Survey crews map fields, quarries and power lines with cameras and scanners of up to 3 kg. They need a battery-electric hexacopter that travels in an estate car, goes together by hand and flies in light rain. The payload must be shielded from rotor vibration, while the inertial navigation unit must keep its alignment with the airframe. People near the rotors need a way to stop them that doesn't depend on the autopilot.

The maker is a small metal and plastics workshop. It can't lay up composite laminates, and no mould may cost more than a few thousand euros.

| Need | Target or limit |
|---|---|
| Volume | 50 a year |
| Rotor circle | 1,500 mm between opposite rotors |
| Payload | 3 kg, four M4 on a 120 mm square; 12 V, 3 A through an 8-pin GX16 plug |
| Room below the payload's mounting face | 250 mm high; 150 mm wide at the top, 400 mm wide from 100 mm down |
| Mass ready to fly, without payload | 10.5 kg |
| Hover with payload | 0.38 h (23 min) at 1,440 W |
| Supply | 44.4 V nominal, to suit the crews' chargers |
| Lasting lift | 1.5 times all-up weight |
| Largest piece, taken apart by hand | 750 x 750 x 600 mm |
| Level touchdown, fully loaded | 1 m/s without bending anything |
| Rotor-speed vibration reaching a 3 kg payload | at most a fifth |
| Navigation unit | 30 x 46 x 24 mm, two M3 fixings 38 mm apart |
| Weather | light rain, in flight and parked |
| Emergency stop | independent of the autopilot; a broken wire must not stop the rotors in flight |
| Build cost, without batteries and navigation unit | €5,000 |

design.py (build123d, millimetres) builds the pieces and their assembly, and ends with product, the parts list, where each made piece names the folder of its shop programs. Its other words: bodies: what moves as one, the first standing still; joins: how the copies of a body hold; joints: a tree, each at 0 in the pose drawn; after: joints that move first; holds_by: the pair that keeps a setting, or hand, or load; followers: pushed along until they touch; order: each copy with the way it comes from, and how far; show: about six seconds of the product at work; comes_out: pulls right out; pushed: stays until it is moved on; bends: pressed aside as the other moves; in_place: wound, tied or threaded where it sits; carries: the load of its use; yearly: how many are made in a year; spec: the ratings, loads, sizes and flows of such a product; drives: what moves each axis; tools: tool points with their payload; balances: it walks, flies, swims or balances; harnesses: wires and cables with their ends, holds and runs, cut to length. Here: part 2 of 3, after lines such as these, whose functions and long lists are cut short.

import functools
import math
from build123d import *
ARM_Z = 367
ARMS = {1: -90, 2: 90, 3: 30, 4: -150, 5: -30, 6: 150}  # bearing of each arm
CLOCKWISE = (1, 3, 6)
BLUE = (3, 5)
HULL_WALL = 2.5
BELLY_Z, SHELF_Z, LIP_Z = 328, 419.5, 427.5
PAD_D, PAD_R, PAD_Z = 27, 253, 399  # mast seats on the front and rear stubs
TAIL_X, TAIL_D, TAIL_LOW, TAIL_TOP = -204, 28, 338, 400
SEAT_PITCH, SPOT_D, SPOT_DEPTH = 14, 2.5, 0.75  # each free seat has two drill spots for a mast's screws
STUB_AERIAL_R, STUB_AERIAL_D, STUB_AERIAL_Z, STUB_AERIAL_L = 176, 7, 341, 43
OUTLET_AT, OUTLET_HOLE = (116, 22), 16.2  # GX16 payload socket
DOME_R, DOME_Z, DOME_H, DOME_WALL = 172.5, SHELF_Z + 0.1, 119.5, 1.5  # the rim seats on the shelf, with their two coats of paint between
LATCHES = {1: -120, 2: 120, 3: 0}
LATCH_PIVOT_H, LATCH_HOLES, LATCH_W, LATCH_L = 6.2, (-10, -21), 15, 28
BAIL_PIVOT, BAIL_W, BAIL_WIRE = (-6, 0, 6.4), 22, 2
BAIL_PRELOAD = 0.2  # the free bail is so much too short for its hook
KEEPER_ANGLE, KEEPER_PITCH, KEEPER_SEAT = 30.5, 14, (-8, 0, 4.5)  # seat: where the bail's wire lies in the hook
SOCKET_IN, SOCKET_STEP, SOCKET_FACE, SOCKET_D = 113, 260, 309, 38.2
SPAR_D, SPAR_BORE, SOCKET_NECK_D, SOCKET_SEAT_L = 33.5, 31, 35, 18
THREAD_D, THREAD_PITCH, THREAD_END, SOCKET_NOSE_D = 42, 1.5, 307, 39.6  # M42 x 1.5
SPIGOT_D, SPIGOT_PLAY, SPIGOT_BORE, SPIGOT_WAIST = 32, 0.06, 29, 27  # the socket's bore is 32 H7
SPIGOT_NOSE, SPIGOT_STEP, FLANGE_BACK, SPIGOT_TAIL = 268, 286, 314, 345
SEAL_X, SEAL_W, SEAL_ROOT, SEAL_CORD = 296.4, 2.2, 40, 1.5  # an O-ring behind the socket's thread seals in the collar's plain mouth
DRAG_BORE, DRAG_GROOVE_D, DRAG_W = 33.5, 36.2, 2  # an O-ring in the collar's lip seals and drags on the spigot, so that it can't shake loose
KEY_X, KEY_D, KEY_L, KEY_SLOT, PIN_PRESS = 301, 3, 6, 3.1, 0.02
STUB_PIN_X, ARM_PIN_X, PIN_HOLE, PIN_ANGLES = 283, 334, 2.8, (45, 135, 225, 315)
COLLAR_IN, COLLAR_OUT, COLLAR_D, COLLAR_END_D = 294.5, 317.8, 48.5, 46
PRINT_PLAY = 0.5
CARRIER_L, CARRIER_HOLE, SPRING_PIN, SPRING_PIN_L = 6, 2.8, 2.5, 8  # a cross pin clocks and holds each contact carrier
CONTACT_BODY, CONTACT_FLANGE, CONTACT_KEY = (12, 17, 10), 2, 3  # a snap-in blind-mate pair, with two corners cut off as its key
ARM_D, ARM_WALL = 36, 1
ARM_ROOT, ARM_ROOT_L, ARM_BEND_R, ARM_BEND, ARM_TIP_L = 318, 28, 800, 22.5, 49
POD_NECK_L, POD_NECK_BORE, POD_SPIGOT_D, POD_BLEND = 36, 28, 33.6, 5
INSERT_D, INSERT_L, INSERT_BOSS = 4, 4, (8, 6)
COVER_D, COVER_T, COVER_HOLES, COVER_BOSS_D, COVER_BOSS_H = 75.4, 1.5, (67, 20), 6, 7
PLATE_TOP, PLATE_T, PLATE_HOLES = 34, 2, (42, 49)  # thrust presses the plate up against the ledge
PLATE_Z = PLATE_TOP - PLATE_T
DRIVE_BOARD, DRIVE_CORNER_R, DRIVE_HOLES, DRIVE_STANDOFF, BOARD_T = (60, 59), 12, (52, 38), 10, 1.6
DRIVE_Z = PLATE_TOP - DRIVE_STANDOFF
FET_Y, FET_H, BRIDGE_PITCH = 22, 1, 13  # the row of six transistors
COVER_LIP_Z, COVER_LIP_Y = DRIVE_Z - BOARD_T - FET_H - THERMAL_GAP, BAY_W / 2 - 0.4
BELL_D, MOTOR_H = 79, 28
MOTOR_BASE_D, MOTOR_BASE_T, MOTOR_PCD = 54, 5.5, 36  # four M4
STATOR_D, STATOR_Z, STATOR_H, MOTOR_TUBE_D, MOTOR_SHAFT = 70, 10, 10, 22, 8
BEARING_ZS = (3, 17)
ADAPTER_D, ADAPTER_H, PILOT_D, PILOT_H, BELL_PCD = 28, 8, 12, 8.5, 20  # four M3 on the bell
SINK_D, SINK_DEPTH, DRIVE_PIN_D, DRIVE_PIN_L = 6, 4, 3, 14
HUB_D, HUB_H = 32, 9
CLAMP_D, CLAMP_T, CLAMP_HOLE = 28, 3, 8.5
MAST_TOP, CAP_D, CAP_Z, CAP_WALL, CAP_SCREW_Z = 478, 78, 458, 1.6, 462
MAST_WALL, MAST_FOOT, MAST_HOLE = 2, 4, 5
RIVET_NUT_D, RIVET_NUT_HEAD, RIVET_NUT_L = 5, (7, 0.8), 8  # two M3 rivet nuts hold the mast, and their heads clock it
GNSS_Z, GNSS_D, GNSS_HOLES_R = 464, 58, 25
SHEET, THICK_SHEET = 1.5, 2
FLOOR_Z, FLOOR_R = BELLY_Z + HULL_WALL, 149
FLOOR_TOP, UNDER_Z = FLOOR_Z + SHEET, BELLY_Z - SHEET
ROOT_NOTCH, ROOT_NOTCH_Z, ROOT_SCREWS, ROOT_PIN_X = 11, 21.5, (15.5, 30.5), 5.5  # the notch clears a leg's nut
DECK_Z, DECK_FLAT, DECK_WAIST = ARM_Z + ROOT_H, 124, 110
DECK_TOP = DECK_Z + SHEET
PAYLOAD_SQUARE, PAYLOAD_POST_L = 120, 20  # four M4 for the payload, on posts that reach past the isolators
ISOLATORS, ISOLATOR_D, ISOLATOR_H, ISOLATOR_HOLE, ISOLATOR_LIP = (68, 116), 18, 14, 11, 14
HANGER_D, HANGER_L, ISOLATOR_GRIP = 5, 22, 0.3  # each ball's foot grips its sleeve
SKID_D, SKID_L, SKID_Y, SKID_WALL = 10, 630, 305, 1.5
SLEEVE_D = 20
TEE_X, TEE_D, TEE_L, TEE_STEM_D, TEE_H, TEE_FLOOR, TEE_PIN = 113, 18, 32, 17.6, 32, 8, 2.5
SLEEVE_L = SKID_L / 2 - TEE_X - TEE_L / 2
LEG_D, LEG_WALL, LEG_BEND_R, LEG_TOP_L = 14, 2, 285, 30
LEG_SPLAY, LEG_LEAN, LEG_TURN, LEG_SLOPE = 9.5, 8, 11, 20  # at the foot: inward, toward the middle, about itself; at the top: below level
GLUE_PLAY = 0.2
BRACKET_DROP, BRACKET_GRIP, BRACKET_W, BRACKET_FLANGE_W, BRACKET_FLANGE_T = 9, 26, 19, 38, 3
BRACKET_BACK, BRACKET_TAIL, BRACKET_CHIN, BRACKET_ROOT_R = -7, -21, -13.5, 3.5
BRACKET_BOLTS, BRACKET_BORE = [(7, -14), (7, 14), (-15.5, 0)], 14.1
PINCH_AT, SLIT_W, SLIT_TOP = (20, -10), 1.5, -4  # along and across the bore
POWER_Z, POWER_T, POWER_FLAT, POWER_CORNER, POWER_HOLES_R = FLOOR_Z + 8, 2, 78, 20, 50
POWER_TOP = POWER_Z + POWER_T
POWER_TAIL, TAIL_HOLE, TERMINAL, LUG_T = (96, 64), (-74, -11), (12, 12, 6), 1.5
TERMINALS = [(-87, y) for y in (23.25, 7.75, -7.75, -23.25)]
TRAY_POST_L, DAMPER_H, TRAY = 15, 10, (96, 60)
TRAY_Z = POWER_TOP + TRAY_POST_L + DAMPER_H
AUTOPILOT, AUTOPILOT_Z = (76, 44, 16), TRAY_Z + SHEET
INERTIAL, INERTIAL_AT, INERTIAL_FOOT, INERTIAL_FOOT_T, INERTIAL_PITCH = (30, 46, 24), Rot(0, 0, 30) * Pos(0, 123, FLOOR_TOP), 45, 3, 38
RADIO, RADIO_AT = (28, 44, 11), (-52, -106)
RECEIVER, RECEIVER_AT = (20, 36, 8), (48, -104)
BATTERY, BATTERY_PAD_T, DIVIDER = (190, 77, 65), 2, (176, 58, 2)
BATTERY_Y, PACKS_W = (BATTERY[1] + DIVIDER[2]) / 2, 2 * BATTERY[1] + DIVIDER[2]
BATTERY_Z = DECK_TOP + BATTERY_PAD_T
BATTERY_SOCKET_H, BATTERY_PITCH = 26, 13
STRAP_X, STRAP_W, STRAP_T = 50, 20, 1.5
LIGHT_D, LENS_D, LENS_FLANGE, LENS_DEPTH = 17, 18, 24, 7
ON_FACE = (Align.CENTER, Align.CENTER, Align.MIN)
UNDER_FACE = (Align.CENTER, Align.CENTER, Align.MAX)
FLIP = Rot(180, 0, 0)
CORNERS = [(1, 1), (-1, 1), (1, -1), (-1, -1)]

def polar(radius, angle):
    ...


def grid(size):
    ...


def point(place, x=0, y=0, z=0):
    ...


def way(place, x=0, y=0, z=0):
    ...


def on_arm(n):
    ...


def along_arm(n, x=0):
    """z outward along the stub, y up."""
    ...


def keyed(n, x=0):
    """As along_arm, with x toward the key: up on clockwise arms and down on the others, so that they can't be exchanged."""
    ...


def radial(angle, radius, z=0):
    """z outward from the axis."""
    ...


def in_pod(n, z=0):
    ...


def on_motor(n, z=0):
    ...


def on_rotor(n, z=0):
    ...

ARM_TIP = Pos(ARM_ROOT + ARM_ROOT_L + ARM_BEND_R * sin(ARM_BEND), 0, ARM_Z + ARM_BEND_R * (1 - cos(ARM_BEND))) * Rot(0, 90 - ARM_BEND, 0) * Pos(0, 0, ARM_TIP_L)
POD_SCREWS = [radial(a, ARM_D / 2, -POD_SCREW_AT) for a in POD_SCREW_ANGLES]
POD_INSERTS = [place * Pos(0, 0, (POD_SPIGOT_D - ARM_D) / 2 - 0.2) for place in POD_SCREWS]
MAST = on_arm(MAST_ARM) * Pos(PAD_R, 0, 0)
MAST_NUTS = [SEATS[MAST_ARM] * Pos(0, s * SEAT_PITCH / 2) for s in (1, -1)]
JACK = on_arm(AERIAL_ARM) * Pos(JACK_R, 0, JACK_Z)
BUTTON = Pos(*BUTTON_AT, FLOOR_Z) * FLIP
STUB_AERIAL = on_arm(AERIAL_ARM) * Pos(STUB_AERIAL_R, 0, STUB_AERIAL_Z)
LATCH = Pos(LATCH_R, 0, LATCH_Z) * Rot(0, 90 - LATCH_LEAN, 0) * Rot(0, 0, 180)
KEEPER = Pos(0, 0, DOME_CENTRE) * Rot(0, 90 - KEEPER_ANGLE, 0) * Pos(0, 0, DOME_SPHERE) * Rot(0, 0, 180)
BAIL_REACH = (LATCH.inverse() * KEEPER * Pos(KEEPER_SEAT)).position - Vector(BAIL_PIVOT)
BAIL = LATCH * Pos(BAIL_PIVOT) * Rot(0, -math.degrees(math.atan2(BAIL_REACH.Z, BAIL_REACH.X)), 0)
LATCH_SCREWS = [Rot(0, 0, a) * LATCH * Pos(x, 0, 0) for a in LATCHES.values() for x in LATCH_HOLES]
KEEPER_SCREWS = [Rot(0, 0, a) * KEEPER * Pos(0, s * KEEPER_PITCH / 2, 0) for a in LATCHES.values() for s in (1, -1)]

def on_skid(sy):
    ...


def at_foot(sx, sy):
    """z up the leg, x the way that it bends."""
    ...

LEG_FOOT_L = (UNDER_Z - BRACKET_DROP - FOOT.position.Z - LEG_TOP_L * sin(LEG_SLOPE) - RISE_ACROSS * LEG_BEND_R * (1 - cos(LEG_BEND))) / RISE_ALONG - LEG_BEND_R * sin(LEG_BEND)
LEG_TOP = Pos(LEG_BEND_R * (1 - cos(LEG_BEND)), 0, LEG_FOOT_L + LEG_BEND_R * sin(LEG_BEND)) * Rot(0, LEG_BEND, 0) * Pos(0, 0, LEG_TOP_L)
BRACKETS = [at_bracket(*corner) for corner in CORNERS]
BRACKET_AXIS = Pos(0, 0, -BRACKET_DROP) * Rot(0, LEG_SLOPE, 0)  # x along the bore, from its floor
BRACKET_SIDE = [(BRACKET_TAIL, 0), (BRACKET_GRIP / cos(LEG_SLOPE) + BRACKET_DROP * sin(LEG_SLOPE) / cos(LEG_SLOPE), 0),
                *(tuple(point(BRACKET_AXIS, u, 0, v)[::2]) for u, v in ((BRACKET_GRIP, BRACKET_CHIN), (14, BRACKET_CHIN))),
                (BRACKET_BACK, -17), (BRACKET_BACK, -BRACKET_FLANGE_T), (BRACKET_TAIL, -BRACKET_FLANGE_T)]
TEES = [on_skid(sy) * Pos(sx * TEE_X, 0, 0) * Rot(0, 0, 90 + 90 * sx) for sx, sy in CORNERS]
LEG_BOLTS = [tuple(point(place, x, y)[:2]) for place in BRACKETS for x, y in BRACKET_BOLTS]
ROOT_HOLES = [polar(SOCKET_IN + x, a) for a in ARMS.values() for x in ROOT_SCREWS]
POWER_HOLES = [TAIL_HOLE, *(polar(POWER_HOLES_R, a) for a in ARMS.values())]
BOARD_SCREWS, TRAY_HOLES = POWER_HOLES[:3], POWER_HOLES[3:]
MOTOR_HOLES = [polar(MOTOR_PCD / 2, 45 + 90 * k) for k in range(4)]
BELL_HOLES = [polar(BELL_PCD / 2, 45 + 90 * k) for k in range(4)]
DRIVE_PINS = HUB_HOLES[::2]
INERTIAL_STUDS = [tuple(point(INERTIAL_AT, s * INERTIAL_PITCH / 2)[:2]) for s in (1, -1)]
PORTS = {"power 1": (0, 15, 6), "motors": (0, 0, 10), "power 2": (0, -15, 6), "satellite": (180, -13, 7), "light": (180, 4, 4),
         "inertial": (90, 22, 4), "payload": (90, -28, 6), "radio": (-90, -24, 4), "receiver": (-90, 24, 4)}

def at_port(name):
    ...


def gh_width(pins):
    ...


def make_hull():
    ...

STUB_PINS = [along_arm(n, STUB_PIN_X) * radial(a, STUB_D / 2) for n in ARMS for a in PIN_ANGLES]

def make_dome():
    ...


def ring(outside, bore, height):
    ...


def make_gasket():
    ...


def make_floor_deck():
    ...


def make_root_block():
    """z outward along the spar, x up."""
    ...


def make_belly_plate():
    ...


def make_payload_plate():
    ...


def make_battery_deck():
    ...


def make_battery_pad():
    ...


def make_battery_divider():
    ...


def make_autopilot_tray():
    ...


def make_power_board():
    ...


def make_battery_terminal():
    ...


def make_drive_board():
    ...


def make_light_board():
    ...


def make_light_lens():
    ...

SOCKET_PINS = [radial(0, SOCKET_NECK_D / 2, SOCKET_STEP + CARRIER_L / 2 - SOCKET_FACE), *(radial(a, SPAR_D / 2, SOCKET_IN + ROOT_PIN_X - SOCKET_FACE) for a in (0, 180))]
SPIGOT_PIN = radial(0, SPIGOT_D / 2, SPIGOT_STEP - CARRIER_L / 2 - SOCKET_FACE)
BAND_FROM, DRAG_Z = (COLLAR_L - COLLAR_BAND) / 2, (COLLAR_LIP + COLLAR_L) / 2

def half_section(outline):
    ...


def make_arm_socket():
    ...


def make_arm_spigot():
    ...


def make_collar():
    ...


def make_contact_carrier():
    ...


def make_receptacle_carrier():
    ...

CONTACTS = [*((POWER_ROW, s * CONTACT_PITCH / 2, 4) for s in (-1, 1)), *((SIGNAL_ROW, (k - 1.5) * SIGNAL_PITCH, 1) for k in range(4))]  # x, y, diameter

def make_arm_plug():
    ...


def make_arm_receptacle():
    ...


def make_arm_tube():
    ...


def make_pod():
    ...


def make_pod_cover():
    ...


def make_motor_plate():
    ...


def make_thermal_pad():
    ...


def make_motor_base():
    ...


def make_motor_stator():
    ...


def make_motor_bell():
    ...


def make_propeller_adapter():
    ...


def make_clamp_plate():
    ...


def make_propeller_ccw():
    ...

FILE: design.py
def make_propeller_cw():
    other_hand = make_propeller_ccw()
    with BuildPart() as propeller:
        add(other_hand)
        mirror(about=Plane.XZ, mode=Mode.REPLACE)
    return propeller.part


def make_mast():
    seat, floor = CAP_D - 2 * CAP_WALL - PRINT_PLAY, CAP_Z - PAD_Z
    with BuildPart() as mast:
        with BuildSketch(Plane.XZ) as section:
            with BuildLine():
                Polyline(*[(d / 2, z) for d, z in [(MAST_HOLE, 0), (PAD_D, 0), (PAD_D, floor - 3), (CAP_D - 8, floor - 2), (CAP_D - 2, floor), (seat, floor), (seat, floor + 7),
                                                   (seat - 3, floor + 7), (seat - 3, floor + 0.5), (PAD_D - 2 * MAST_WALL, floor - 1), (PAD_D - 2 * MAST_WALL, MAST_FOOT), (MAST_HOLE, MAST_FOOT)]], close=True)
            make_face()
            fillet(section.vertices().sort_by_distance((PAD_D / 2, floor - 3))[0], 4)
        revolve(axis=Axis.Z)
        with Locations((0, 0, floor)):
            with PolarLocations(seat / 2 - 3.5, 4):  # bosses for the cap's screws
                Box(6, 6, 7, align=ON_FACE)
        with Locations((0, 0, floor - 1)), PolarLocations(GNSS_HOLES_R, 4, 45):  # pillars for the receiver
            Cylinder(2.75, GNSS_Z - CAP_Z + 1, align=ON_FACE)
        with Locations((0, 0, GNSS_Z - PAD_Z)), PolarLocations(GNSS_HOLES_R, 4, 45):
            Hole(0.85, 7.2)
        with Locations(*[radial(90 * k, seat / 2, CAP_SCREW_Z - PAD_Z) for k in range(4)]):
            Hole(0.85, 7)
        with GridLocations(0, SEAT_PITCH, 1, 2):
            Hole(1.7, MAST_FOOT + 1)
            Hole((RIVET_NUT_HEAD[0] + 0.3) / 2, RIVET_NUT_HEAD[1])
    return mast.part


def make_mast_nut():
    head, high = RIVET_NUT_HEAD
    with BuildPart() as nut:  # as set
        revolve(half_section([(3, -RIVET_NUT_L), (RIVET_NUT_D, -RIVET_NUT_L), (RIVET_NUT_D, -HULL_WALL - 1.2), (6.4, -HULL_WALL - 0.8), (6.4, -HULL_WALL),
                              (RIVET_NUT_D, -HULL_WALL), (RIVET_NUT_D, 0), (head, 0), (head, high), (3, high)]), Axis.Z)
    return nut.part


def make_mast_cap():
    r, high = CAP_D / 2, MAST_TOP - CAP_Z
    with BuildPart() as cap:
        Cylinder(r, high - 1.5, align=ON_FACE, rotation=(0, 0, 45))
        fillet(cap.edges().sort_by(Axis.Z)[-1], 10)
        with Locations((0, 0, high)):  # raised crown
            Cone(26, 23, 1.5, align=UNDER_FACE)
        with BuildSketch(Plane.XZ.rotated((0, 0, 45))) as room:
            Rectangle(r - CAP_WALL, high - 1.5 - CAP_WALL, align=Align.MIN)
            fillet(room.vertices().sort_by_distance((r, high))[0], 10 - CAP_WALL)
        revolve(axis=Axis.Z, mode=Mode.SUBTRACT)
        with Locations(*[radial(90 * k, r, CAP_SCREW_Z - CAP_Z) for k in range(4)]):
            Hole(1.25, 4)
    return cap.part


def make_satellite_receiver():
    with BuildPart() as module:
        Cylinder(GNSS_D / 2, BOARD_T, align=ON_FACE)
        with PolarLocations(GNSS_HOLES_R, 4, 45):
            Hole(1.25)
        with BuildSketch(Plane.XY.offset(BOARD_T)):  # ceramic patch
            RectangleRounded(35, 35, 3, rotation=45)
        extrude(amount=5)
        Box(5, gh_width(7) + 2, 4, align=UNDER_FACE)
    return module.part


def make_leg():
    with BuildPart() as leg:
        with BuildLine() as path:
            foot = Line((0, 0, 0), (0, 0, LEG_FOOT_L))
            bow = TangentArc(foot @ 1, (LEG_TOP * Pos(0, 0, -LEG_TOP_L)).position, tangent=(0, 0, 1))
            Line(bow @ 1, LEG_TOP.position)
        with BuildSketch():
            Circle(LEG_D / 2)
            Circle(LEG_D / 2 - LEG_WALL, mode=Mode.SUBTRACT)
        sweep(path=path.wire())
    return leg.part


def make_leg_socket():
    pinch = BRACKET_AXIS * Pos(PINCH_AT[0], 0, PINCH_AT[1]) * Rot(-90, 0, 0)
    with BuildPart() as socket:
        with BuildSketch(Plane.XZ) as side:
            Polygon(*BRACKET_SIDE[::-1], align=None)
            fillet(side.vertices().sort_by_distance(BRACKET_SIDE[-2])[0], BRACKET_ROOT_R)
        extrude(amount=BRACKET_FLANGE_W / 2, both=True)
        with Locations(*[(0, s * (BRACKET_W / 2 + 10), -BRACKET_FLANGE_T) for s in (1, -1)]):
            Box(80, 20, 40, align=UNDER_FACE, mode=Mode.SUBTRACT)
        with Locations(BRACKET_AXIS * Rot(0, 90, 0)):
            Cylinder(BRACKET_BORE / 2, BRACKET_GRIP + 1, align=ON_FACE, mode=Mode.SUBTRACT)
        with Locations(BRACKET_AXIS * Rot(0, 90, 0) * Pos(0, 0, BRACKET_GRIP)):
            Cone(BRACKET_BORE / 2, BRACKET_BORE / 2 + 1, 1, mode=Mode.SUBTRACT)
        with Locations(BRACKET_AXIS * Pos(0, 0, SLIT_TOP)):
            Box(80, SLIT_W, 20, align=UNDER_FACE, mode=Mode.SUBTRACT)
        with Locations(pinch):
            Cylinder(1.5, BRACKET_W, mode=Mode.SUBTRACT)  # M3
            Cylinder(1.7, BRACKET_W, align=ON_FACE, mode=Mode.SUBTRACT)
        with Locations(*BRACKET_BOLTS):
            Hole(2.25, BRACKET_FLANGE_T + 1)
    return socket.part


def make_tee():
    stem = Rot(0, LEG_LEAN, 0)
    with BuildPart() as tee:
        Cylinder(TEE_D / 2, TEE_L, rotation=(0, 90, 0))
        with Locations(stem):
            Cylinder(TEE_STEM_D / 2, TEE_H, align=ON_FACE)
        with Locations(stem * Pos(0, 0, TEE_FLOOR)):
            Cylinder((LEG_D + GLUE_PLAY) / 2, TEE_H, align=ON_FACE, mode=Mode.SUBTRACT)
        with Locations(stem * Pos(0, 0, TEE_H)):
            Cone((LEG_D + GLUE_PLAY) / 2, (LEG_D + GLUE_PLAY) / 2 + 0.8, 0.8, mode=Mode.SUBTRACT)
        Cylinder((SKID_D + GLUE_PLAY) / 2, TEE_L, rotation=(0, 90, 0), mode=Mode.SUBTRACT)
        Cylinder(TEE_PIN / 2, 2 * TEE_D, rotation=(90, 0, 0), mode=Mode.SUBTRACT)
    return tee.part


def make_skid():
    with BuildPart() as skid:
        with BuildSketch(Plane.YZ):
            Circle(SKID_D / 2)
            Circle(SKID_D / 2 - SKID_WALL, mode=Mode.SUBTRACT)
        extrude(amount=SKID_L / 2, both=True)
        with GridLocations(2 * TEE_X, 0, 2, 1):
            Cylinder(TEE_PIN / 2, 2 * SKID_D, rotation=(90, 0, 0), mode=Mode.SUBTRACT)
    return skid.part


def make_skid_sleeve():
    return ring(SLEEVE_D, SKID_D, SLEEVE_L)


def make_skid_plug():
    with BuildPart() as plug:
        Cylinder(SKID_D / 2 + 0.5, 7, align=ON_FACE)
        fillet(plug.edges().sort_by(Axis.Z)[-1], 3.5)
        Cylinder(SKID_D / 2 - SKID_WALL + 0.1, 10, align=UNDER_FACE)
        chamfer(plug.edges().sort_by(Axis.Z)[0], 0.8)
    return plug.part


def make_latch_base():
    wide = LATCH_W - 2.3
    with BuildPart() as base:
        with BuildSketch():
            with Locations((-11.2, 0)):
                RectangleRounded(28.6, wide, 1)
            with Locations(*[(x, 0) for x in LATCH_HOLES]):
                Circle(1.6, mode=Mode.SUBTRACT)
        extrude(amount=1)
        with BuildSketch(Plane.XZ.offset(wide / 2 - 1), Plane.XZ.offset(-wide / 2)):  # ears
            Rectangle(6, LATCH_PIVOT_H, align=(Align.CENTER, Align.MIN))
            with Locations((0, LATCH_PIVOT_H)):
                Circle(3)
        extrude(amount=1)
        with Locations((0, 0, LATCH_PIVOT_H)):
            Cylinder(1.25, LATCH_W + 0.6, rotation=(90, 0, 0))
    return base.part


def make_latch_lever():
    top = LATCH_PIVOT_H + 4.4
    with BuildPart() as lever:
        with BuildSketch(Plane.XZ):
            with BuildLine():
                nose = ThreePointArc((0, top - 8.8), (4.4, LATCH_PIVOT_H), (0, top))
                Polyline(nose @ 1, (8 - LATCH_L, top), (8 - LATCH_L, top - 4), nose @ 0)
            make_face()
        extrude(amount=LATCH_W / 2, both=True)
        with Locations((0, 0, top - 1), (30, 0, top + 1)):
            Box(60, LATCH_W - 2, 20, align=UNDER_FACE, mode=Mode.SUBTRACT)
        with BuildSketch(Pos(8.3 - LATCH_L, 0, top - 1) * Rot(0, 10, 0)):  # finger tab
            with BuildLine():
                tip = ThreePointArc((-1, LATCH_W / 2), (-1 - LATCH_W / 2, 0), (-1, -LATCH_W / 2))
                Polyline(tip @ 1, (0, -LATCH_W / 2), (0, LATCH_W / 2), tip @ 0)
            make_face()
        extrude(amount=1)
        for at, d in (((0, 0, LATCH_PIVOT_H), 2.6), (BAIL_PIVOT, BAIL_WIRE + 0.1)):
            with Locations(at):
                Cylinder(d / 2, 2 * LATCH_W, rotation=(90, 0, 0), mode=Mode.SUBTRACT)
    return lever.part


def make_latch_bail():
    y, tip, reach = (BAIL_W - BAIL_WIRE) / 2, LATCH_W / 2 - 2, BAIL_REACH.length - BAIL_PRELOAD
    with BuildPart() as bail:
        with BuildLine() as path:
            FilletPolyline((0, -tip), (0, -y), (reach, -y), (reach, y), (0, y), (0, tip), radius=[1.6, 6, 6, 1.6])
        with BuildSketch(Plane.XZ.offset(tip)):
            Circle(BAIL_WIRE / 2)
        sweep(path=path.wire())
    return bail.part


def make_latch_keeper():
    x, z = KEEPER_SEAT[0] - BAIL_WIRE / 2, KEEPER_SEAT[2]
    with BuildPart() as keeper:
        with BuildSketch():
            SlotOverall(KEEPER_PITCH + 11, 11, rotation=90)
            with GridLocations(0, KEEPER_PITCH, 1, 2):
                Circle(1.6, mode=Mode.SUBTRACT)
        extrude(amount=1)
        with BuildSketch(Plane.XZ):  # hook
            Polygon((-5, 0), (-5, 1), (x, 1), (x, z + 0.8), (x + 0.9, z + 2), (x + 0.1, z + 2.6), (x - 1, z + 1.1), (x - 1, 0.6), (x - 0.4, 0), align=None)
        extrude(amount=3.5, both=True)
    return keeper.part


def make_aerial_jack():
    with BuildPart() as jack:  # SMA, 1/4-36
        with BuildSketch(Plane.XY.offset(HULL_WALL)):
            RegularPolygon(4, 6, major_radius=False)
        extrude(amount=2)
        with Locations((0, 0, HULL_WALL)):
            Cylinder(3.175, 11, align=UNDER_FACE)
            Box(5.5, 5.5, 6.5, align=ON_FACE)
        with Locations((-5, 0, HULL_WALL + 4.3)):
            Cylinder(1.8, 8, rotation=(0, 90, 0))
    return jack.part


def make_whip_aerial():
    with BuildPart() as aerial:
        revolve(half_section([(6.35, 0), (9, 0), (10.5, -1), (10.5, -20), (9, -21), (9, -31), (0, -31), (0, -6), (6.35, -6)]), Axis.Z)
        with Locations((0, 0, -30)):  # knuckle
            Cylinder(5.6, 10.4, rotation=(0, 90, 0))
        rod = revolve(half_section([(0, 0), (9, 0), (9, 8), (10.5, 10), (10.5, 72), (7, 88), (5.5, 118), (3, 120), (0, 120)]), Axis.Z, mode=Mode.PRIVATE)
        with Locations(Pos(0, 0, -30) * Rot(97.5, 0, 0)):
            add(rod)
    return aerial.part


def make_stub_aerial():
    with BuildPart() as aerial:
        Cylinder(STUB_AERIAL_D / 2, STUB_AERIAL_L, align=UNDER_FACE)
        fillet(aerial.edges().sort_by(Axis.Z)[0], 2.5)
    return aerial.part


def cased_unit(size, corner, sockets):
    """A bought box; sockets are (place with x out of the case, width, height, depth)."""
    with BuildPart() as unit:
        with BuildSketch():
            RectangleRounded(size[0], size[1], corner)
        extrude(amount=size[2])
        fillet(unit.edges().group_by(Axis.Z)[-1], corner / 2)
        for place, wide, high, deep in sockets:
            with Locations(place):
                Box(2 * deep, wide, high, mode=Mode.SUBTRACT)
    return unit.part


def top_socket(size, x, y):
    return Pos(x, y, size[2]) * Rot(0, 0, 90) * Rot(0, -90, 0)


RADIO_PORT, RECEIVER_PORT, KILL_PORT = top_socket(RADIO, 0, 16), top_socket(RECEIVER, -4, 12), top_socket(RECEIVER, 5, 12)
INERTIAL_PORT = Pos(0, -INERTIAL[1] / 2, 16) * Rot(0, 0, -90)
BATTERY_PORT = Pos(-BATTERY[0] / 2, 0, BATTERY_SOCKET_H) * Rot(0, 0, 180)


def make_autopilot():
    return cased_unit(AUTOPILOT, 2, [(at_port(name), gh_width(PORTS[name][2]), 4.6, 3.2) for name in PORTS])


def make_inertial_unit():
    case = cased_unit(INERTIAL, 3, [])
    with BuildPart() as unit:
        add(case)
        with BuildSketch():
            RectangleRounded(INERTIAL_FOOT, INERTIAL[1], 3)
            with GridLocations(INERTIAL_PITCH, 0, 2, 1):
                Circle(1.7, mode=Mode.SUBTRACT)
        extrude(amount=INERTIAL_FOOT_T)
        with Locations(INERTIAL_PORT):  # push-pull socket
            Cylinder(4.5, 20, rotation=(0, 90, 0), mode=Mode.SUBTRACT)
            Cylinder(3, 10, rotation=(0, 90, 0), align=UNDER_FACE)
    return unit.part


def make_telemetry_radio():
    return cased_unit(RADIO, 2, [(RADIO_PORT, gh_width(4), 4.6, 3.2)])


def make_control_receiver():
    return cased_unit(RECEIVER, 2, [(RECEIVER_PORT, gh_width(4), 4.6, 3.2), (KILL_PORT, gh_width(3), 4.6, 3.2)])


def make_battery():
    case = cased_unit(BATTERY, 6, [(BATTERY_PORT, 2 * BATTERY_PITCH + 1, BATTERY_PITCH + 1, 1)])
    with BuildPart() as battery:
        add(case)
        with Locations(*[BATTERY_PORT * Pos(0, s * BATTERY_PITCH / 2, 0) for s in (1, -1)]):  # sockets for 8 mm bullets
            Cylinder(4, 28, rotation=(0, 90, 0), mode=Mode.SUBTRACT)
    return battery.part


def make_battery_strap():
    high = BATTERY_Z + BATTERY[2] - DECK_Z
    with BuildPart() as strap:
        with BuildSketch(Plane.YZ):
            with Locations((0, high / 2)):
                RectangleRounded(PACKS_W + 2 * STRAP_T, high + 2 * STRAP_T, STRAP_T)
                Rectangle(PACKS_W, high, mode=Mode.SUBTRACT)
            with Locations((10, high + 1.5 * STRAP_T)):  # the end laps back through the buckle
                Rectangle(80, STRAP_T)
        extrude(amount=STRAP_W / 2, both=True)
        with Locations((0, -34, high)):
            Box(STRAP_W + 6, 10, 4, align=ON_FACE)
    return strap.part


def make_isolator():
    top, bore = ISOLATOR_H + THICK_SHEET, ISOLATOR_HOLE - 2
    with BuildPart() as ball:  # its neck buttons into the plate, and its lip is the upward stop
        revolve(half_section([(0, 0), (ISOLATOR_LIP, 0), (ISOLATOR_LIP, ISOLATOR_H), (ISOLATOR_HOLE, ISOLATOR_H), (ISOLATOR_HOLE, top), (ISOLATOR_LIP - 1, top), (ISOLATOR_HOLE, top + 2.5), (0, top + 2.5)]), Axis.Z)
        for wall, mode in ((0, Mode.ADD), (1.5, Mode.SUBTRACT)):
            with BuildSketch(Plane.XZ):
                with Locations((0, ISOLATOR_H / 2)):
                    SlotOverall(ISOLATOR_D - 2 * wall, ISOLATOR_H - 1 - 2 * wall)
                split(bisect_by=Plane.YZ)
            revolve(axis=Axis.Z, mode=mode)
        with Locations((0, 0, ISOLATOR_H / 2)):
            Cylinder(bore / 2, ISOLATOR_H, align=ON_FACE, mode=Mode.SUBTRACT)
        Hole((HANGER_D - ISOLATOR_GRIP) / 2)
    return ball.part


def make_isolator_sleeve():
    with BuildPart() as sleeve:
        revolve(half_section([(3.2, -1), (ISOLATOR_LIP, -1), (ISOLATOR_LIP, 0), (HANGER_D, 0), (HANGER_D, HANGER_L), (3.2, HANGER_L)]), Axis.Z)
    return sleeve.part


def make_damper():
    with BuildPart() as damper:
        revolve(half_section([(0, -5), (3, -5), (3, 0), (8, 0), (8, 1), (4.5, DAMPER_H / 2), (8, DAMPER_H - 1), (8, DAMPER_H), (3, DAMPER_H), (3, DAMPER_H - 4.2), (0, DAMPER_H - 4.2)]), Axis.Z)
    return damper.part


def make_payload_socket():
    with BuildPart() as socket:  # GX16
        revolve(half_section([(0, -1), (13, -1), (13, -8), (16, -8), (16, -2), (19, -2), (19, 0), (16, 0), (16, 9), (13, 9), (13, 11), (0, 11)]), Axis.Z)
    return socket.part


def make_arming_button():
    with BuildPart() as button:
        revolve(half_section([(0, -10), (9.5, -10), (9.5, 0), (7, 0), (7, 7), (4, 7), (4, 12), (0, 12)]), Axis.Z)
        with Locations((2, 0, -10), (-2, 0, -10)):
            Box(2, 0.6, 5, align=UNDER_FACE)
    return button.part


def o_ring(bore):
    with BuildPart() as seal:
        Torus((bore + SEAL_CORD) / 2, SEAL_CORD / 2)
    return seal.part


def dowel_pin(d, length):
    """ISO 2338."""
    with BuildPart() as pin:
        Cylinder(d / 2, length, align=ON_FACE)
        chamfer(pin.edges().filter_by(GeomType.CIRCLE), 0.3)
    return pin.part


def button_screw(d, length):
    """ISO 7380."""
    head, high, key = {2.5: (4.7, 1.4, 1.5), 3: (5.7, 1.65, 2), 4: (7.6, 2.2, 2.5), 5: (9.5, 2.75, 3), 8: (14, 4.4, 5)}[d]
    with BuildPart() as screw:
        with BuildSketch(Plane.XZ):
            with BuildLine():
                crown = RadiusArc((head / 2, 0.2 * high), (0.24 * head, high), -0.55 * head)
                Polyline(crown @ 1, (0, high), (0, -length), (0.4 * d, -length), (d / 2, 0.1 * d - length), (d / 2, 0), (head / 2, 0), crown @ 0)
            make_face()
        revolve(axis=Axis.Z)
        with BuildSketch(Plane.XY.offset(high)):
            RegularPolygon(key / 2, 6, major_radius=False)
        extrude(amount=-0.65 * high, mode=Mode.SUBTRACT)
    return screw.part


def cap_screw(d, length):
    """ISO 4762."""
    head, key = {3: (5.5, 2.5), 4: (7, 3)}[d]
    with BuildPart() as screw:
        revolve(half_section([(0, -length), (0.8 * d, -length), (d, 0.1 * d - length), (d, 0), (head, 0), (head, 0.9 * d), (head - 0.2 * d, d), (0, d)]), Axis.Z)
        with BuildSketch(Plane.XY.offset(d)):
            RegularPolygon(key / 2, 6, major_radius=False)
        extrude(amount=-0.55 * d, mode=Mode.SUBTRACT)
    return screw.part


def make_tapping_screw():
    """2.2 x 8, pan head."""
    with BuildPart() as screw:
        revolve(half_section([(0, -8), (0.4, -8), (2.2, -6.2), (2.2, 0), (4.2, 0), (4.2, 1.1), (2.8, 1.8), (0, 1.8)]), Axis.Z)
        with Locations((0, 0, 1.8)), PolarLocations(0, 2, angular_range=180):
            Box(2.2, 0.5, 2, mode=Mode.SUBTRACT)
    return screw.part


def hexagon(flats, bore, height, collar=0):
    """A nut; with a collar, the nylon-insert kind."""
    with BuildPart() as nut:
        with BuildSketch():
            RegularPolygon(flats / 2, 6, major_radius=False)
        extrude(amount=height)
        if collar:
            Cylinder(flats / 2 - 0.15, height + collar, align=ON_FACE)
        Hole(bore / 2)
    return nut.part


def hexagon_post(d, length, stud=0):
    """Tapped 8 deep."""
    with BuildPart() as post:
        with BuildSketch():
            RegularPolygon({3: 5.5, 4: 7}[d] / 2, 6, major_radius=False)
        extrude(amount=length)
        with Locations((0, 0, length)):
            Hole(d / 2, 8)
        if stud:
            Cylinder(d / 2, stud, align=UNDER_FACE)
        else:
            Hole(d / 2, 8)
    return post.part


def clinch_nut(d):
    shank, body, high = {3: (4.2, 6.3, 1.5), 4: (5.4, 7.9, 2)}[d]
    with BuildPart() as nut:
        revolve(half_section([(d, -0.9), (shank, -0.9), (shank, 0), (body, 0), (body, high), (d, high)]), Axis.Z)
    return nut.part


def clinch_stud(length):
    with BuildPart() as stud:
        Cylinder(1.5, length, align=ON_FACE)
    return stud.part


WHITE = [n for n in ARMS if n not in BLUE]
ANTICLOCKWISE = [n for n in ARMS if n not in CLOCKWISE]
HUB_Z = MOTOR_H + ADAPTER_H
ISOLATOR_Z = UNDER_Z - HANGER_L
PAYLOAD_Z = ISOLATOR_Z + ISOLATOR_H
LIGHT = Pos(TAIL_X, 0, TAIL_LOW)
TERMINAL_TOP = POWER_TOP + TERMINAL[2]

if __name__ == "__main__":
    arm_tube, pod, sleeve, tapping_screw = make_arm_tube(), make_pod(), make_skid_sleeve(), make_tapping_screw()
    m3_nut, insert, spring_pin = hexagon(5.5, 3, 2.4, 1.6), ring(INSERT_D, 3, -INSERT_L), ring(SPRING_PIN, 1.5, -SPRING_PIN_L)

    def placed(piece, places):
        return [place * piece for place in places]

    assembly = Compound(children=[
        Location() * make_hull(),  # Hull-1
        Pos(0, 0, DOME_Z) * make_dome(),  # Dome-1
        Location() * make_gasket(),  # Gasket-1
        *placed(make_latch_base(), [Rot(0, 0, a) * LATCH for a in LATCHES.values()]),  # Latch base
        *placed(make_latch_lever(), [Rot(0, 0, a) * LATCH for a in LATCHES.values()]),  # Latch lever
        *placed(make_latch_bail(), [Rot(0, 0, a) * BAIL for a in LATCHES.values()]),  # Latch bail
        *placed(make_latch_keeper(), [Rot(0, 0, a) * KEEPER for a in LATCHES.values()]),  # Latch keeper
        *placed(button_screw(3, 10), [p * Pos(0, 0, 1) for p in LATCH_SCREWS]),  # Latch screw
        *placed(m3_nut, [p * Pos(0, 0, -HULL_WALL - 0.08) * FLIP for p in LATCH_SCREWS]),  # Latch nut
        *placed(button_screw(3, 8), [p * Pos(0, 0, 1) for p in KEEPER_SCREWS]),  # Keeper screw
        *placed(m3_nut, [p * Pos(0, 0, -DOME_WALL - 0.26) * FLIP for p in KEEPER_SCREWS]),  # Keeper nut
        Pos(0, 0, FLOOR_Z) * make_floor_deck(),  # Floor deck-1
        *placed(clinch_nut(4), [Pos(x, y, FLOOR_TOP) for x, y in LEG_BOLTS]),  # Leg nut
        *placed(clinch_nut(3), [Pos(x, y, FLOOR_TOP) for x, y in grid(ISOLATORS)]),  # Isolator nut
        *placed(ring(4.2, 3, POWER_Z - FLOOR_Z), [Pos(x, y, FLOOR_Z) for x, y in POWER_HOLES]),  # Board standoff
        *placed(make_root_block(), [along_arm(n, SOCKET_IN) * Rot(0, 0, 90) for n in ARMS]),  # Root block
        *placed(button_screw(4, 10), [Pos(x, y, FLOOR_Z) * FLIP for x, y in ROOT_HOLES]),  # Floor screw
        *placed(spring_pin, [on_arm(n) * Pos(SOCKET_IN + ROOT_PIN_X, 0, ARM_Z + SPAR_BORE / 2 - 0.5 + SPRING_PIN_L) for n in ARMS]),  # Root pin
        *placed(clinch_stud(10), [Pos(x, y, FLOOR_Z) for x, y in INERTIAL_STUDS]),  # Inertial stud

        Pos(0, 0, UNDER_Z) * make_belly_plate(),  # Belly plate-1
        *placed(make_leg_socket(), BRACKETS),  # Leg socket
        *placed(cap_screw(4, 12), [Pos(x, y, UNDER_Z - BRACKET_FLANGE_T) * FLIP for x, y in LEG_BOLTS]),  # Leg bolt
        *placed(cap_screw(3, 16), [p * BRACKET_AXIS * Pos(PINCH_AT[0], BRACKET_W / 2, PINCH_AT[1]) * Rot(-90, 0, 0) for p in BRACKETS]),  # Pinch screw
        *placed(make_leg(), [at_foot(*corner) for corner in CORNERS]),  # Leg
        *placed(make_tee(), TEES),  # Tee
        *placed(ring(TEE_PIN, 1.5, 16), [p * Rot(90, 0, 0) * Pos(0, 0, -8) for p in TEES]),  # Tee pin
        *placed(make_skid(), [on_skid(s) for s in (1, -1)]),  # Skid
        *placed(sleeve, [on_skid(s) * radial(0, TEE_X + TEE_L / 2) for s in (1, -1)]),  # Red sleeve
        *placed(sleeve, [on_skid(s) * radial(180, TEE_X + TEE_L / 2) for s in (1, -1)]),  # Black sleeve
        *placed(make_skid_plug(), [on_skid(s) * radial(a, SKID_L / 2) for s in (1, -1) for a in (0, 180)]),  # Skid plug
        Pos(0, 0, PAYLOAD_Z) * make_payload_plate(),  # Payload plate-1
        *placed(hexagon_post(4, PAYLOAD_POST_L), [Pos(x, y, PAYLOAD_Z - PAYLOAD_POST_L) for x, y in grid((PAYLOAD_SQUARE, PAYLOAD_SQUARE))]),  # Payload post
        *placed(button_screw(4, 8), [Pos(x, y, PAYLOAD_Z + THICK_SHEET) for x, y in grid((PAYLOAD_SQUARE, PAYLOAD_SQUARE))]),  # Post screw
        *placed(make_isolator(), [Pos(x, y, ISOLATOR_Z) for x, y in grid(ISOLATORS)]),  # Isolator
        *placed(make_isolator_sleeve(), [Pos(x, y, ISOLATOR_Z) for x, y in grid(ISOLATORS)]),  # Isolator sleeve
        *placed(button_screw(3, 30), [Pos(x, y, ISOLATOR_Z - 1) * FLIP for x, y in grid(ISOLATORS)]),  # Isolator screw
        Pos(*OUTLET_AT, BELLY_Z) * make_payload_socket(),  # Payload socket-1
        Pos(*OUTLET_AT, FLOOR_TOP) * hexagon(19, 16, 3),  # Payload socket nut-1
        *placed(make_arm_socket(), [keyed(n, SOCKET_FACE) for n in ARMS]),  # Arm socket
        *placed(button_screw(2.5, 5), STUB_PINS),  # Socket screw
        *placed(make_receptacle_carrier(), [keyed(n, SOCKET_STEP + CARRIER_L) for n in ARMS]),  # Receptacle carrier
        *placed(make_arm_receptacle(), [keyed(n, SOCKET_STEP + CARRIER_L) for n in ARMS]),  # Arm receptacle
        *placed(make_arm_spigot(), [keyed(n, SOCKET_FACE) for n in ARMS]),  # Arm spigot
        *placed(make_contact_carrier(), [keyed(n, SPIGOT_STEP - CARRIER_L) * FLIP for n in ARMS]),  # Contact carrier
        *placed(spring_pin, [keyed(n, SOCKET_FACE) * place * Pos(0, 0, -0.2) for place in (SOCKET_PINS[0], SPIGOT_PIN) for n in ARMS]),  # Carrier pin
        *placed(make_arm_plug(), [keyed(n, SPIGOT_STEP - CARRIER_L) * FLIP for n in ARMS]),  # Arm plug
        *placed(dowel_pin(KEY_D, KEY_L), [keyed(n, KEY_X) * radial(0, SPIGOT_WAIST / 2) for n in ARMS]),  # Key pin
        *placed(o_ring(SEAL_ROOT), [along_arm(n, SEAL_X) for n in ARMS]),  # O-ring
        *placed(o_ring(DRAG_BORE), [along_arm(n, COLLAR_IN + DRAG_Z) for n in ARMS]),  # Drag ring
        *placed(make_collar(), [along_arm(n, COLLAR_IN) for n in ARMS]),  # Collar
        *placed(button_screw(2.5, 4), [along_arm(n, ARM_PIN_X) * radial(a, ARM_D / 2) for n in ARMS for a in PIN_ANGLES]),  # Spigot screw
        *placed(arm_tube, [on_arm(n) * Pos(ARM_ROOT, 0, ARM_Z) for n in WHITE]),  # White arm
        *placed(arm_tube, [on_arm(n) * Pos(ARM_ROOT, 0, ARM_Z) for n in BLUE]),  # Blue arm
        *placed(pod, [in_pod(n) for n in WHITE]),  # White pod
        *placed(pod, [in_pod(n) for n in BLUE]),  # Blue pod
        *placed(insert, [on_arm(n) * ARM_TIP * place for n in ARMS for place in POD_INSERTS]),  # Pod insert
        *placed(button_screw(3, 5), [on_arm(n) * ARM_TIP * place for n in ARMS for place in POD_SCREWS]),  # Pod screw
        *placed(insert, [in_pod(n, PLATE_TOP) * Pos(x, y) * FLIP for n in ARMS for x, y in grid(PLATE_HOLES)]),  # Plate insert
        *placed(make_motor_plate(), [in_pod(n, PLATE_Z) for n in ARMS]),  # Motor plate
        *placed(ring(4.2, 3, DRIVE_STANDOFF), [in_pod(n, PLATE_TOP) * Pos(x, y) * FLIP for n in ARMS for x, y in grid(DRIVE_HOLES)]),  # Drive standoff
        *placed(button_screw(4, 8), [in_pod(n, PLATE_Z) * Pos(x, y) * FLIP for n in ARMS for x, y in MOTOR_HOLES]),  # Motor screw
        *placed(make_thermal_pad(), [in_pod(n, COVER_LIP_Z) * Pos(0, -FET_Y) for n in ARMS]),  # Thermal pad
        *placed(make_drive_board(), [in_pod(n, DRIVE_Z) * FLIP for n in ARMS]),  # Drive board
        *placed(button_screw(3, 6), [in_pod(n, DRIVE_Z - BOARD_T) * Pos(x, y) * FLIP for n in ARMS for x, y in grid(DRIVE_HOLES)]),  # Drive screw
        *placed(button_screw(3, 6), [in_pod(n, PLATE_Z) * Pos(x, y) * FLIP for n in ARMS for x, y in grid(PLATE_HOLES)]),  # Plate screw
        *placed(make_pod_cover(), [in_pod(n) for n in ARMS]),  # Pod cover
        *placed(tapping_screw, [in_pod(n) * Pos(x, y) * FLIP for n in ARMS for x, y in grid(COVER_HOLES)]),  # Cover screw
        *placed(make_motor_base(), [on_motor(n) for n in ARMS]),  # Motor base
        *placed(make_motor_stator(), [on_motor(n) for n in ARMS]),  # Motor stator
        *placed(ring(16, 10.7, 5), [on_motor(n, z) for n in ARMS for z in BEARING_ZS]),  # Motor bearing outer
        *placed(ring(10.6, MOTOR_SHAFT, 5), [on_rotor(n, z) for n in ARMS for z in BEARING_ZS]),  # Motor bearing inner
        *placed(ring(10.4, 7, 0.8), [on_rotor(n, BEARING_ZS[0] - 0.8) for n in ARMS]),  # Motor shaft clip
        *placed(make_motor_bell(), [on_rotor(n) for n in ARMS]),  # Motor bell
        *placed(make_propeller_adapter(), [on_rotor(n, MOTOR_H) for n in ARMS]),  # Propeller adapter
        *placed(dowel_pin(DRIVE_PIN_D, DRIVE_PIN_L), [on_rotor(n, MOTOR_H) * Pos(x, y) for n in ARMS for x, y in DRIVE_PINS]),  # Drive pin
        *placed(cap_screw(3, 8), [on_rotor(n, HUB_Z - SINK_DEPTH) * Pos(x, y) for n in ARMS for x, y in BELL_HOLES]),  # Adapter screw
        *placed(make_propeller_cw(), [on_rotor(n, HUB_Z) for n in CLOCKWISE]),  # Propeller CW
        *placed(make_propeller_ccw(), [on_rotor(n, HUB_Z) for n in ANTICLOCKWISE]),  # Propeller CCW
        *placed(make_clamp_plate(), [on_rotor(n, HUB_Z + HUB_H) for n in ARMS]),  # Clamp plate
        *placed(button_screw(8, 16), [on_rotor(n, HUB_Z + HUB_H + CLAMP_T) for n in ARMS]),  # Propeller screw
        MAST * Pos(0, 0, PAD_Z) * make_mast(),  # Mast-1
        *placed(button_screw(3, 12), [p * Pos(0, 0, MAST_FOOT) for p in MAST_NUTS]),  # Mast screw
        *placed(make_mast_nut(), MAST_NUTS),  # Mast nut
        MAST * Pos(0, 0, GNSS_Z) * make_satellite_receiver(),  # Satellite receiver-1
        *placed(tapping_screw, [MAST * Pos(*polar(GNSS_HOLES_R, 45 + 90 * k), GNSS_Z + BOARD_T) for k in range(4)]),  # Receiver screw
        MAST * Pos(0, 0, CAP_Z) * make_mast_cap(),  # Mast cap-1
        *placed(tapping_screw, [MAST * radial(90 * k, CAP_D / 2, CAP_SCREW_Z) for k in range(4)]),  # Cap screw
        JACK * make_aerial_jack(),  # Aerial jack-1
        JACK * FLIP * hexagon(8, 6.35, 2),  # Aerial jack nut-1
        JACK * Pos(0, 0, -3) * make_whip_aerial(),  # Whip aerial-1
        STUB_AERIAL * make_stub_aerial(),  # Stub aerial-1
        LIGHT * make_light_lens(),  # Light lens-1
        LIGHT * Pos(0, 0, LENS_DEPTH) * make_light_board(),  # Light board-1
        Pos(0, 0, POWER_Z) * make_power_board(),  # Power board-1
        *placed(make_battery_terminal(), [Pos(x, y, POWER_TOP) for x, y in TERMINALS]),  # Battery terminal
        *placed(button_screw(5, 6), [Pos(x, y, TERMINAL_TOP + LUG_T) for x, y in TERMINALS]),  # Terminal screw
        *placed(button_screw(3, 8), [Pos(x, y, POWER_TOP) for x, y in BOARD_SCREWS]),  # Board screw
        *placed(hexagon_post(3, TRAY_POST_L, 6), [Pos(x, y, POWER_TOP) for x, y in TRAY_HOLES]),  # Tray post
        *placed(make_damper(), [Pos(x, y, TRAY_Z - DAMPER_H) for x, y in TRAY_HOLES]),  # Damper
        Pos(0, 0, TRAY_Z) * make_autopilot_tray(),  # Autopilot tray-1
        *placed(button_screw(3, 5), [Pos(x, y, AUTOPILOT_Z) for x, y in TRAY_HOLES]),  # Tray screw
        Pos(0, 0, AUTOPILOT_Z) * make_autopilot(),  # Autopilot-1
        INERTIAL_AT * make_inertial_unit(),  # Inertial unit-1
        *placed(m3_nut, [Pos(x, y, FLOOR_TOP + INERTIAL_FOOT_T) for x, y in INERTIAL_STUDS]),  # Inertial nut
        Pos(*RADIO_AT, FLOOR_TOP) * make_telemetry_radio(),  # Telemetry radio-1
        Pos(*RECEIVER_AT, FLOOR_TOP) * make_control_receiver(),  # Control receiver-1
        Pos(0, 0, DECK_Z) * make_battery_deck(),  # Battery deck-1
        *placed(button_screw(4, 10), [Pos(x, y, DECK_TOP) for x, y in ROOT_HOLES]),  # Deck screw
        BUTTON * make_arming_button(),  # Arming button-1
        BUTTON * Pos(0, 0, HULL_WALL) * hexagon(10, 7, 2),  # Button nut-1
        Pos(0, 0, DECK_TOP) * make_battery_pad(),  # Battery pad-1
        *placed(make_battery(), [Pos(0, s * BATTERY_Y, BATTERY_Z) for s in (1, -1)]),  # Battery
        Pos(0, DIVIDER[2] / 2, BATTERY_Z + BATTERY[2] / 2) * Rot(90, 0, 0) * make_battery_divider(),  # Battery divider-1
        *placed(make_battery_strap(), [Pos(s * STRAP_X, 0, DECK_Z) for s in (1, -1)]),  # Battery strap
    ])


def copies(name, count, batch=1):
    """The names of one batch of a piece's copies."""
    return [f"{name}-{(batch - 1) * count + k + 1}" for k in range(count)]


def coloured(name, n):
    return f"Blue {name}-{BLUE.index(n) + 1}" if n in BLUE else f"White {name}-{WHITE.index(n) + 1}"


def propeller_of(n):
    return f"Propeller CW-{CLOCKWISE.index(n) + 1}" if n in CLOCKWISE else f"Propeller CCW-{ANTICLOCKWISE.index(n) + 1}"


def made(folder, material, finish, **more):
    return {"folder": folder, "material": material, "finish": finish, **more}


def bought(name, material, finish, grams, **more):
    return {"bought": name, "material": material, "finish": finish, "grams": grams, **more}


def thread(male, d, pitch, z0, z1, at=(0, 0)):
    return {"male": male, "d": d, "pitch": pitch, "from": [*at, z0], "to": [*at, z1]}


def put(names, source=None, travel=30):
    return {"put": [names] if isinstance(names, str) else names, **({"from": source, "travel": travel} if source else {})}


def group(name, steps, source, travel):
    return [{"group": name, "steps": steps}, put("@" + name, source, travel)]


UP, DOWN = [0, 0, 1], [0, 0, -1]
ALLOY, STRONG_ALLOY, SHEET_ALLOY = "aluminium 6061-T6", "aluminium 7075-T6", "aluminium 5052-H32"
WHITE_PAINT, BLUE_PAINT, BLACK, DARK_STEEL, STAINLESS = "#f4f3f0 paint", "#0a62c0 paint", "black anodised", "blackened steel", "stainless steel"
MOTOR = "brushless outrunner motor 7010, 130 KV, 24 slots 28 poles, 44.4 V, 40 A peak, on two 688 bearings"
DRAW_LATCH = "toggle latch 56 x 22, spring wire bail, stainless steel, 300 N"
SMA_JACK = "SMA right-angle bulkhead jack with nut"
SHORT_SPRING_PIN = "slotted spring pin ISO 8752 2.5 x 8, stainless"


def motor_fixed(n):
    return [f"Motor base-{n}", f"Motor stator-{n}", *copies("Motor bearing outer", 2, n)]


def motor_turning(n):
    return [f"Motor bell-{n}", f"Motor shaft clip-{n}", *copies("Motor bearing inner", 2, n)]


def gear_steps(side):
    """The hull is the jig: the legs hang loose in their bolted sockets while tees and skid are bonded, and are pinched last."""
    pair, steps = (2 * side - 1, 2 * side), []
    for k in pair:
        steps += [put(f"Leg socket-{k}", DOWN), put(copies("Leg bolt", 3, k), DOWN, 16), put(f"Leg-{k}", way(BRACKETS[k - 1] * BRACKET_AXIS, x=1), 40),
                  put(f"Tee-{k}", way(at_foot(*CORNERS[k - 1]), z=-1), 40)]
    steps.append(put(f"Skid-{side}", [1, 0, 0], 460))
    for k, sleeve in zip(pair, ("Red sleeve", "Black sleeve")):
        end = [CORNERS[k - 1][0], 0, 0]
        steps += [put(f"Tee pin-{k}", way(TEES[k - 1], y=1)), put(f"{sleeve}-{side}", end, 200), put(f"Skid plug-{k}", end)]
    return [*steps, *(put(f"Pinch screw-{k}", way(BRACKETS[k - 1], y=1), 20) for k in pair)]


def pin_steps(name, n):
    return [put(copy, way(along_arm(n) * radial(a, 0), z=1), 10) for copy, a in zip(copies(name, 4, n), PIN_ANGLES)]


def socket_steps(n):
    out = way(on_arm(n), x=1)
    socket = [put(f"Arm socket-{n}"), put(f"Receptacle carrier-{n}", out, 60), put(f"Carrier pin-{n}", way(keyed(n), x=1), 12), put(f"Arm receptacle-{n}", out, 60), put(f"O-ring-{n}", out, 20)]
    return [*group(f"socket {n}", socket, out, 200), put(f"Root pin-{n}", UP, 15), *pin_steps("Socket screw", n)]


def arm_steps(n):
    out, inward, tip = way(on_arm(n), x=1), way(on_arm(n), x=-1), on_arm(n) * ARM_TIP
    spigot = [put(f"Arm spigot-{n}"), put(f"Contact carrier-{n}", inward), put([f"Key pin-{n}", f"Carrier pin-{n + 6}"], way(keyed(n), x=1), 12), put(f"Arm plug-{n}", inward),
              *group(f"collar {n}", [put(f"Collar-{n}"), put(f"Drag ring-{n}", out, 5)], out, 60)]
    inserts, screws = ([put(copy, way(tip * place, z=1), 10) for copy, place in zip(copies(name, 2, n), POD_SCREWS)] for name in ("Pod insert", "Pod screw"))
    pod = [put(coloured("pod", n)), *inserts, put(copies("Plate insert", 4, n), DOWN, 40)]
    plate = [put(f"Motor plate-{n}"), put(copies("Drive standoff", 4, n), UP, 15)]
    adapter = [put(f"Propeller adapter-{n}"), put(copies("Drive pin", 2, n), UP)]
    arm = [put(coloured("arm", n)), *group(f"spigot {n}", spigot, inward, 60), *pin_steps("Spigot screw", n), *group(f"pod {n}", pod, way(tip, z=1), 40), *screws,
           put(motor_fixed(n) + motor_turning(n), UP, 40), *group(f"plate {n}", plate, DOWN, 40), put(copies("Plate screw", 4, n) + copies("Motor screw", 4, n), DOWN, 40),
           *group(f"adapter {n}", adapter, UP, 30), put(copies("Adapter screw", 4, n), UP), put(f"Drive board-{n}", DOWN, 40), put(copies("Drive screw", 4, n), DOWN),
           *group(f"cover {n}", [put(f"Pod cover-{n}"), put(f"Thermal pad-{n}", UP)], DOWN, 30), put(copies("Cover screw", 4, n), DOWN)]
    return group(f"arm {n}", arm, out, 60)


def latch_steps(k):
    out = way(Rot(0, 0, LATCHES[k]) * LATCH, z=1)
    return [put(f"Latch base-{k}", out), put(copies("Latch screw", 2, k), out), {"put": copies("Latch nut", 2, k), "path": [[-30 * v for v in out], [0, 0, 60]]}, put([f"Latch lever-{k}", f"Latch bail-{k}"], out)]


def keeper_steps(k):
    out = way(Rot(0, 0, LATCHES[k]) * KEEPER, z=1)
    return [put(f"Latch keeper-{k}", out), put(copies("Keeper screw", 2, k), out), put(copies("Keeper nut", 2, k), [-v for v in out], 10)]


def arm_joints(n):
    axis = {"at": point(along_arm(n, SOCKET_FACE)), "axis": way(on_arm(n), x=1)}
    undone = 8 * 360
    # The collar screws onto the hull's socket, but is captive on the arm and leaves with it
    return [{"name": f"collar {n}", "type": "screw", "on": "hull", "moves": f"collar {n}", **axis, "pitch": THREAD_PITCH, "range": [0, undone], "comes_out": True},
            {"name": f"arm {n}", "type": "slide", "on": "hull", "moves": f"arm {n}", **axis, "range": [COLLAR_OUT - ARM_ROOT, 50], "comes_out": True},
            {"name": f"rotor {n}", "type": "hinge", "on": f"arm {n}", "moves": f"rotor {n}", "at": point(on_motor(n, STATOR_Z)), "axis": UP}]


def latch_joints(k):
    latch = Rot(0, 0, LATCHES[k]) * LATCH
    # The lever is lifted first, over centre against the sprung bail, and only then is the bail slack and swung off its hook
    return [{"name": f"latch {k}", "type": "hinge", "on": "hull", "moves": f"latch {k}", "at": point(latch, z=LATCH_PIVOT_H), "axis": way(latch, y=1), "range": [0, 100], "after": {f"bail {k}": 125}, "holds_by": [f"Latch bail-{k}", f"Latch keeper-{k}"]},
            {"name": f"bail {k}", "type": "hinge", "on": f"latch {k}", "moves": f"bail {k}", "at": point(latch, *BAIL_PIVOT), "axis": way(latch, y=-1), "slack": True}]


def spin(clockwise, anticlockwise):
    return {f"rotor {n}": -360 * clockwise if n in CLOCKWISE else 360 * anticlockwise for n in ARMS}


def board_end(copy, reference, **more):
    return {"board": copy, "ref": reference, **more}


def end_at(copy, by, place, **more):
    """The wires leave along the place's x; its pins count along y."""
    return {"on": copy, "by": by, "at": point(place), "out": way(place, x=1), "row": way(place, y=1), **more}


def autopilot_end(port):
    return end_at("Autopilot-1", f"JST GH {PORTS[port][2]}", Pos(0, 0, AUTOPILOT_Z) * at_port(port), keyed="label and length")


def coupling_end(copy, place):
    """Solder cups: the wires go on at the bench, and pass the carrier's window before the housing snaps in."""
    back = place * Pos(0, 0, -CONTACT_BODY[2])
    cups = [point(back, x, y if "receptacle" in copy else -y) for x, y, _ in CONTACTS]
    return {"on": copy, "by": "solder", "at": point(back), "out": way(back, z=-1), "pins": {str(k + 1): cup for k, cup in enumerate(cups)}, "after": copy}


def dab(copy, place, **more):
    """Silicone that holds a bundle along the place's x."""
    return {"by": "glue", "on": copy, "at": point(place), "along": way(place, x=1), **more}


def arm_harnesses(n):
    pod, stub, drive, fixed = in_pod(n), on_arm(n), f"Drive board-{n}", f"Drive screw-{4 * n}"
    phases = "BAC" if n in CLOCKWISE else "ABC"  # two leads change places to reverse a motor

    def wires(coupling, supply, signals):
        return [[supply, "power.2", f"{coupling}.1", "AWG12 silicone red", MOTOR_AMPS], ["GND", "power.1", f"{coupling}.2", "AWG12 silicone black", MOTOR_AMPS],
                *([net, f"signal.{k + 1}", f"{coupling}.{k + 3}", f"AWG26 {colour}", 0.01] for k, (net, colour) in enumerate(zip(signals, ("black", "white", "yellow", "orange"))))]

    return [
        # Silicone seals these leads in their slot, and the motor plate's edge
        {"name": f"Motor leads {n}", "after": f"Motor base-{n}",
         "ends": {"motor": end_at(f"Motor base-{n}", "lead", on_motor(n, MOTOR_BASE_T / 2) * Pos(MOTOR_BASE_D / 2, 0, 0), pitch=3.8), "drive": board_end(drive, "J2", after=fixed)},
         "runs": [["motor", 40, point(pod, 39, 0, 27), "drive"]],
         "wires": [[f"PHASE_{phase}", f"motor.{phases.index(phase) + 1}", f"drive.{k + 1}", f"AWG14 silicone {colour}", MOTOR_AMPS] for k, (phase, colour) in enumerate(zip("ABC", ("yellow", "blue", "black")))]},
        {"name": f"Arm loom {n}", "after": f"Motor screw-{4 * n}",
         "ends": {"plug": coupling_end(f"Arm plug-{n}", keyed(n, SPIGOT_STEP - CARRIER_L) * FLIP), "power": board_end(drive, "J1"), "signal": board_end(drive, "J3")},
         "holds": {"root": dab(f"Arm spigot-{n}", stub * Pos(SPIGOT_TAIL - 6, 0, ARM_Z - SPIGOT_BORE / 2 + LOOM_R), after=f"Arm plug-{n}"),
                   "fork": {"at": point(stub * ARM_TIP, z=-POD_NECK_L), "along": way(stub * ARM_TIP, z=1)}},
         "runs": [{"via": ["plug", 52, "root", 362, point(stub, 500, 0, 378), "fork"], "cover": "braid"}, ["fork", 54, "power"],
                  {"via": ["fork", 85, point(pod, -52, -6, 27), point(pod, -36, -11, 16), point(pod, -27, -11, 10), "signal"], "cover": "twisted"}],
         "wires": wires("plug", "VBAT", ("SIGNAL_GND", "PWM", "TELEMETRY", "STOP"))},
        {"name": f"Feed {n}", "after": "@power",
         "ends": {"power": board_end("Power board-1", f"J{n}", keyed="length"), "signal": board_end("Power board-1", f"J{n + 10}", keyed="length"),
                  "socket": coupling_end(f"Arm receptacle-{n}", keyed(n, SOCKET_STEP + CARRIER_L))},
         "holds": {"spar": dab(f"Arm socket-{n}", stub * Pos(SOCKET_IN + 8, 0, ARM_Z + SPAR_BORE / 2 - LOOM_R))},
         "runs": [["power", 76, point(stub, 78, 0, 383), "spar"], {"via": ["signal", 68, point(stub, 84, 0, 368), "spar"], "cover": "twisted"}, {"via": ["spar", 140, "socket"], "cover": "braid"}],
         "wires": wires("socket", f"ARM{n}", ("GND", f"PWM{n}", "TELEMETRY", f"STOP{n}"))}]


def battery_lead(terminal, net):
    """One for each pole of each pack, with a crimped lug; it bows round the battery deck's edge."""
    pack, plus = (terminal + 1) // 2, terminal % 2
    port = Pos(0, BATTERY_Y if pack == 1 else -BATTERY_Y, BATTERY_Z) * BATTERY_PORT * Pos(-1, (0.5 - plus) * BATTERY_PITCH)
    x, y = TERMINALS[terminal - 1]
    return {"name": f"Battery lead {terminal}", "after": "@power",
            "ends": {"lug": {"on": f"Battery terminal-{terminal}", "by": "ring M5", "at": [x, y, TERMINAL_TOP], "out": [-1, 0, 0], "row": UP},
                     "pack": end_at(f"Battery-{pack}", "bullet", port, amps=150, mm2=16, after=f"Battery-{pack}", keyed="plus is a pin and minus a sleeve, both shrouded")},
            "runs": [["lug", 140, [-140, (y + port.position.Y) / 2, 389], "pack"]],
            "wires": [[net, "lug.1", "pack.1", f"AWG6 silicone {'red' if plus else 'black'}", BATTERY_AMPS]]}


def signal_lead(port, far_end, nets, amps, run, holds=None):
    """Pin to pin from one of the autopilot's sockets; an empty name leaves its pin free."""
    colours = iter(("white", "yellow", "green", "blue", "orange", "violet", "brown", "grey"))
    wires = [[net, f"autopilot.{k + 1}", f"unit.{k + 1}", *(["AWG28 red", amps] if net[0] == "+" else ["AWG28 black", amps] if net == "GND" else [f"AWG28 {next(colours)}", 0.02])] for k, net in enumerate(nets) if net]
    return {"name": f"{port.capitalize()} lead", "after": "Autopilot-1", "ends": {"autopilot": autopilot_end(port), "unit": far_end}, "holds": holds or {},
            "runs": [{"via": ["autopilot", *run, "unit"], "cover": "twisted"}], "wires": wires}


def floor_unit_end(copy, at, port, pins=4):
    return end_at(copy, f"JST GH {pins}", Pos(*at, FLOOR_TOP) * port, keyed="label and length")


def stop_lead(name, reference, far_end, run, supply=0):
    """Both sockets on the board have the same three pins; the third is the control receiver's own 5 V."""
    return {"name": name, "after": "@power", "ends": {"board": board_end("Power board-1", reference, keyed="either socket takes either lead"), "unit": far_end},
            "runs": [{"via": ["board", *run, "unit"], "cover": "twisted"}], "wires": [["STOP", "board.1", "unit.1", "AWG26 orange", 0.01], ["GND", "board.2", "unit.2", "AWG26 black", 0.01 + supply],
                      *([["+5VC", "board.3", "unit.3", "AWG26 red", supply]] if supply else [])]}


def aerial_lead(name, unit, at, size, aerial, d, run):
    socket = {"on": unit, "by": "U.FL", "at": [at[0], at[1] - size[1] / 2 + 5, FLOOR_TOP + size[2]], "out": UP, "exit": [0, -1, 0], "keyed": "label and length"}
    return {"name": name, "after": unit, "ends": {"unit": socket, "aerial": aerial}, "runs": [["unit", *run, "aerial"]], "cables": [{"kind": "coax", "d": d, "from": "unit", "to": "aerial"}]}


MOTOR_AMPS, BATTERY_AMPS = 20, 80
LOOM_R = 5
UPWARD = Rot(0, -90, 0)
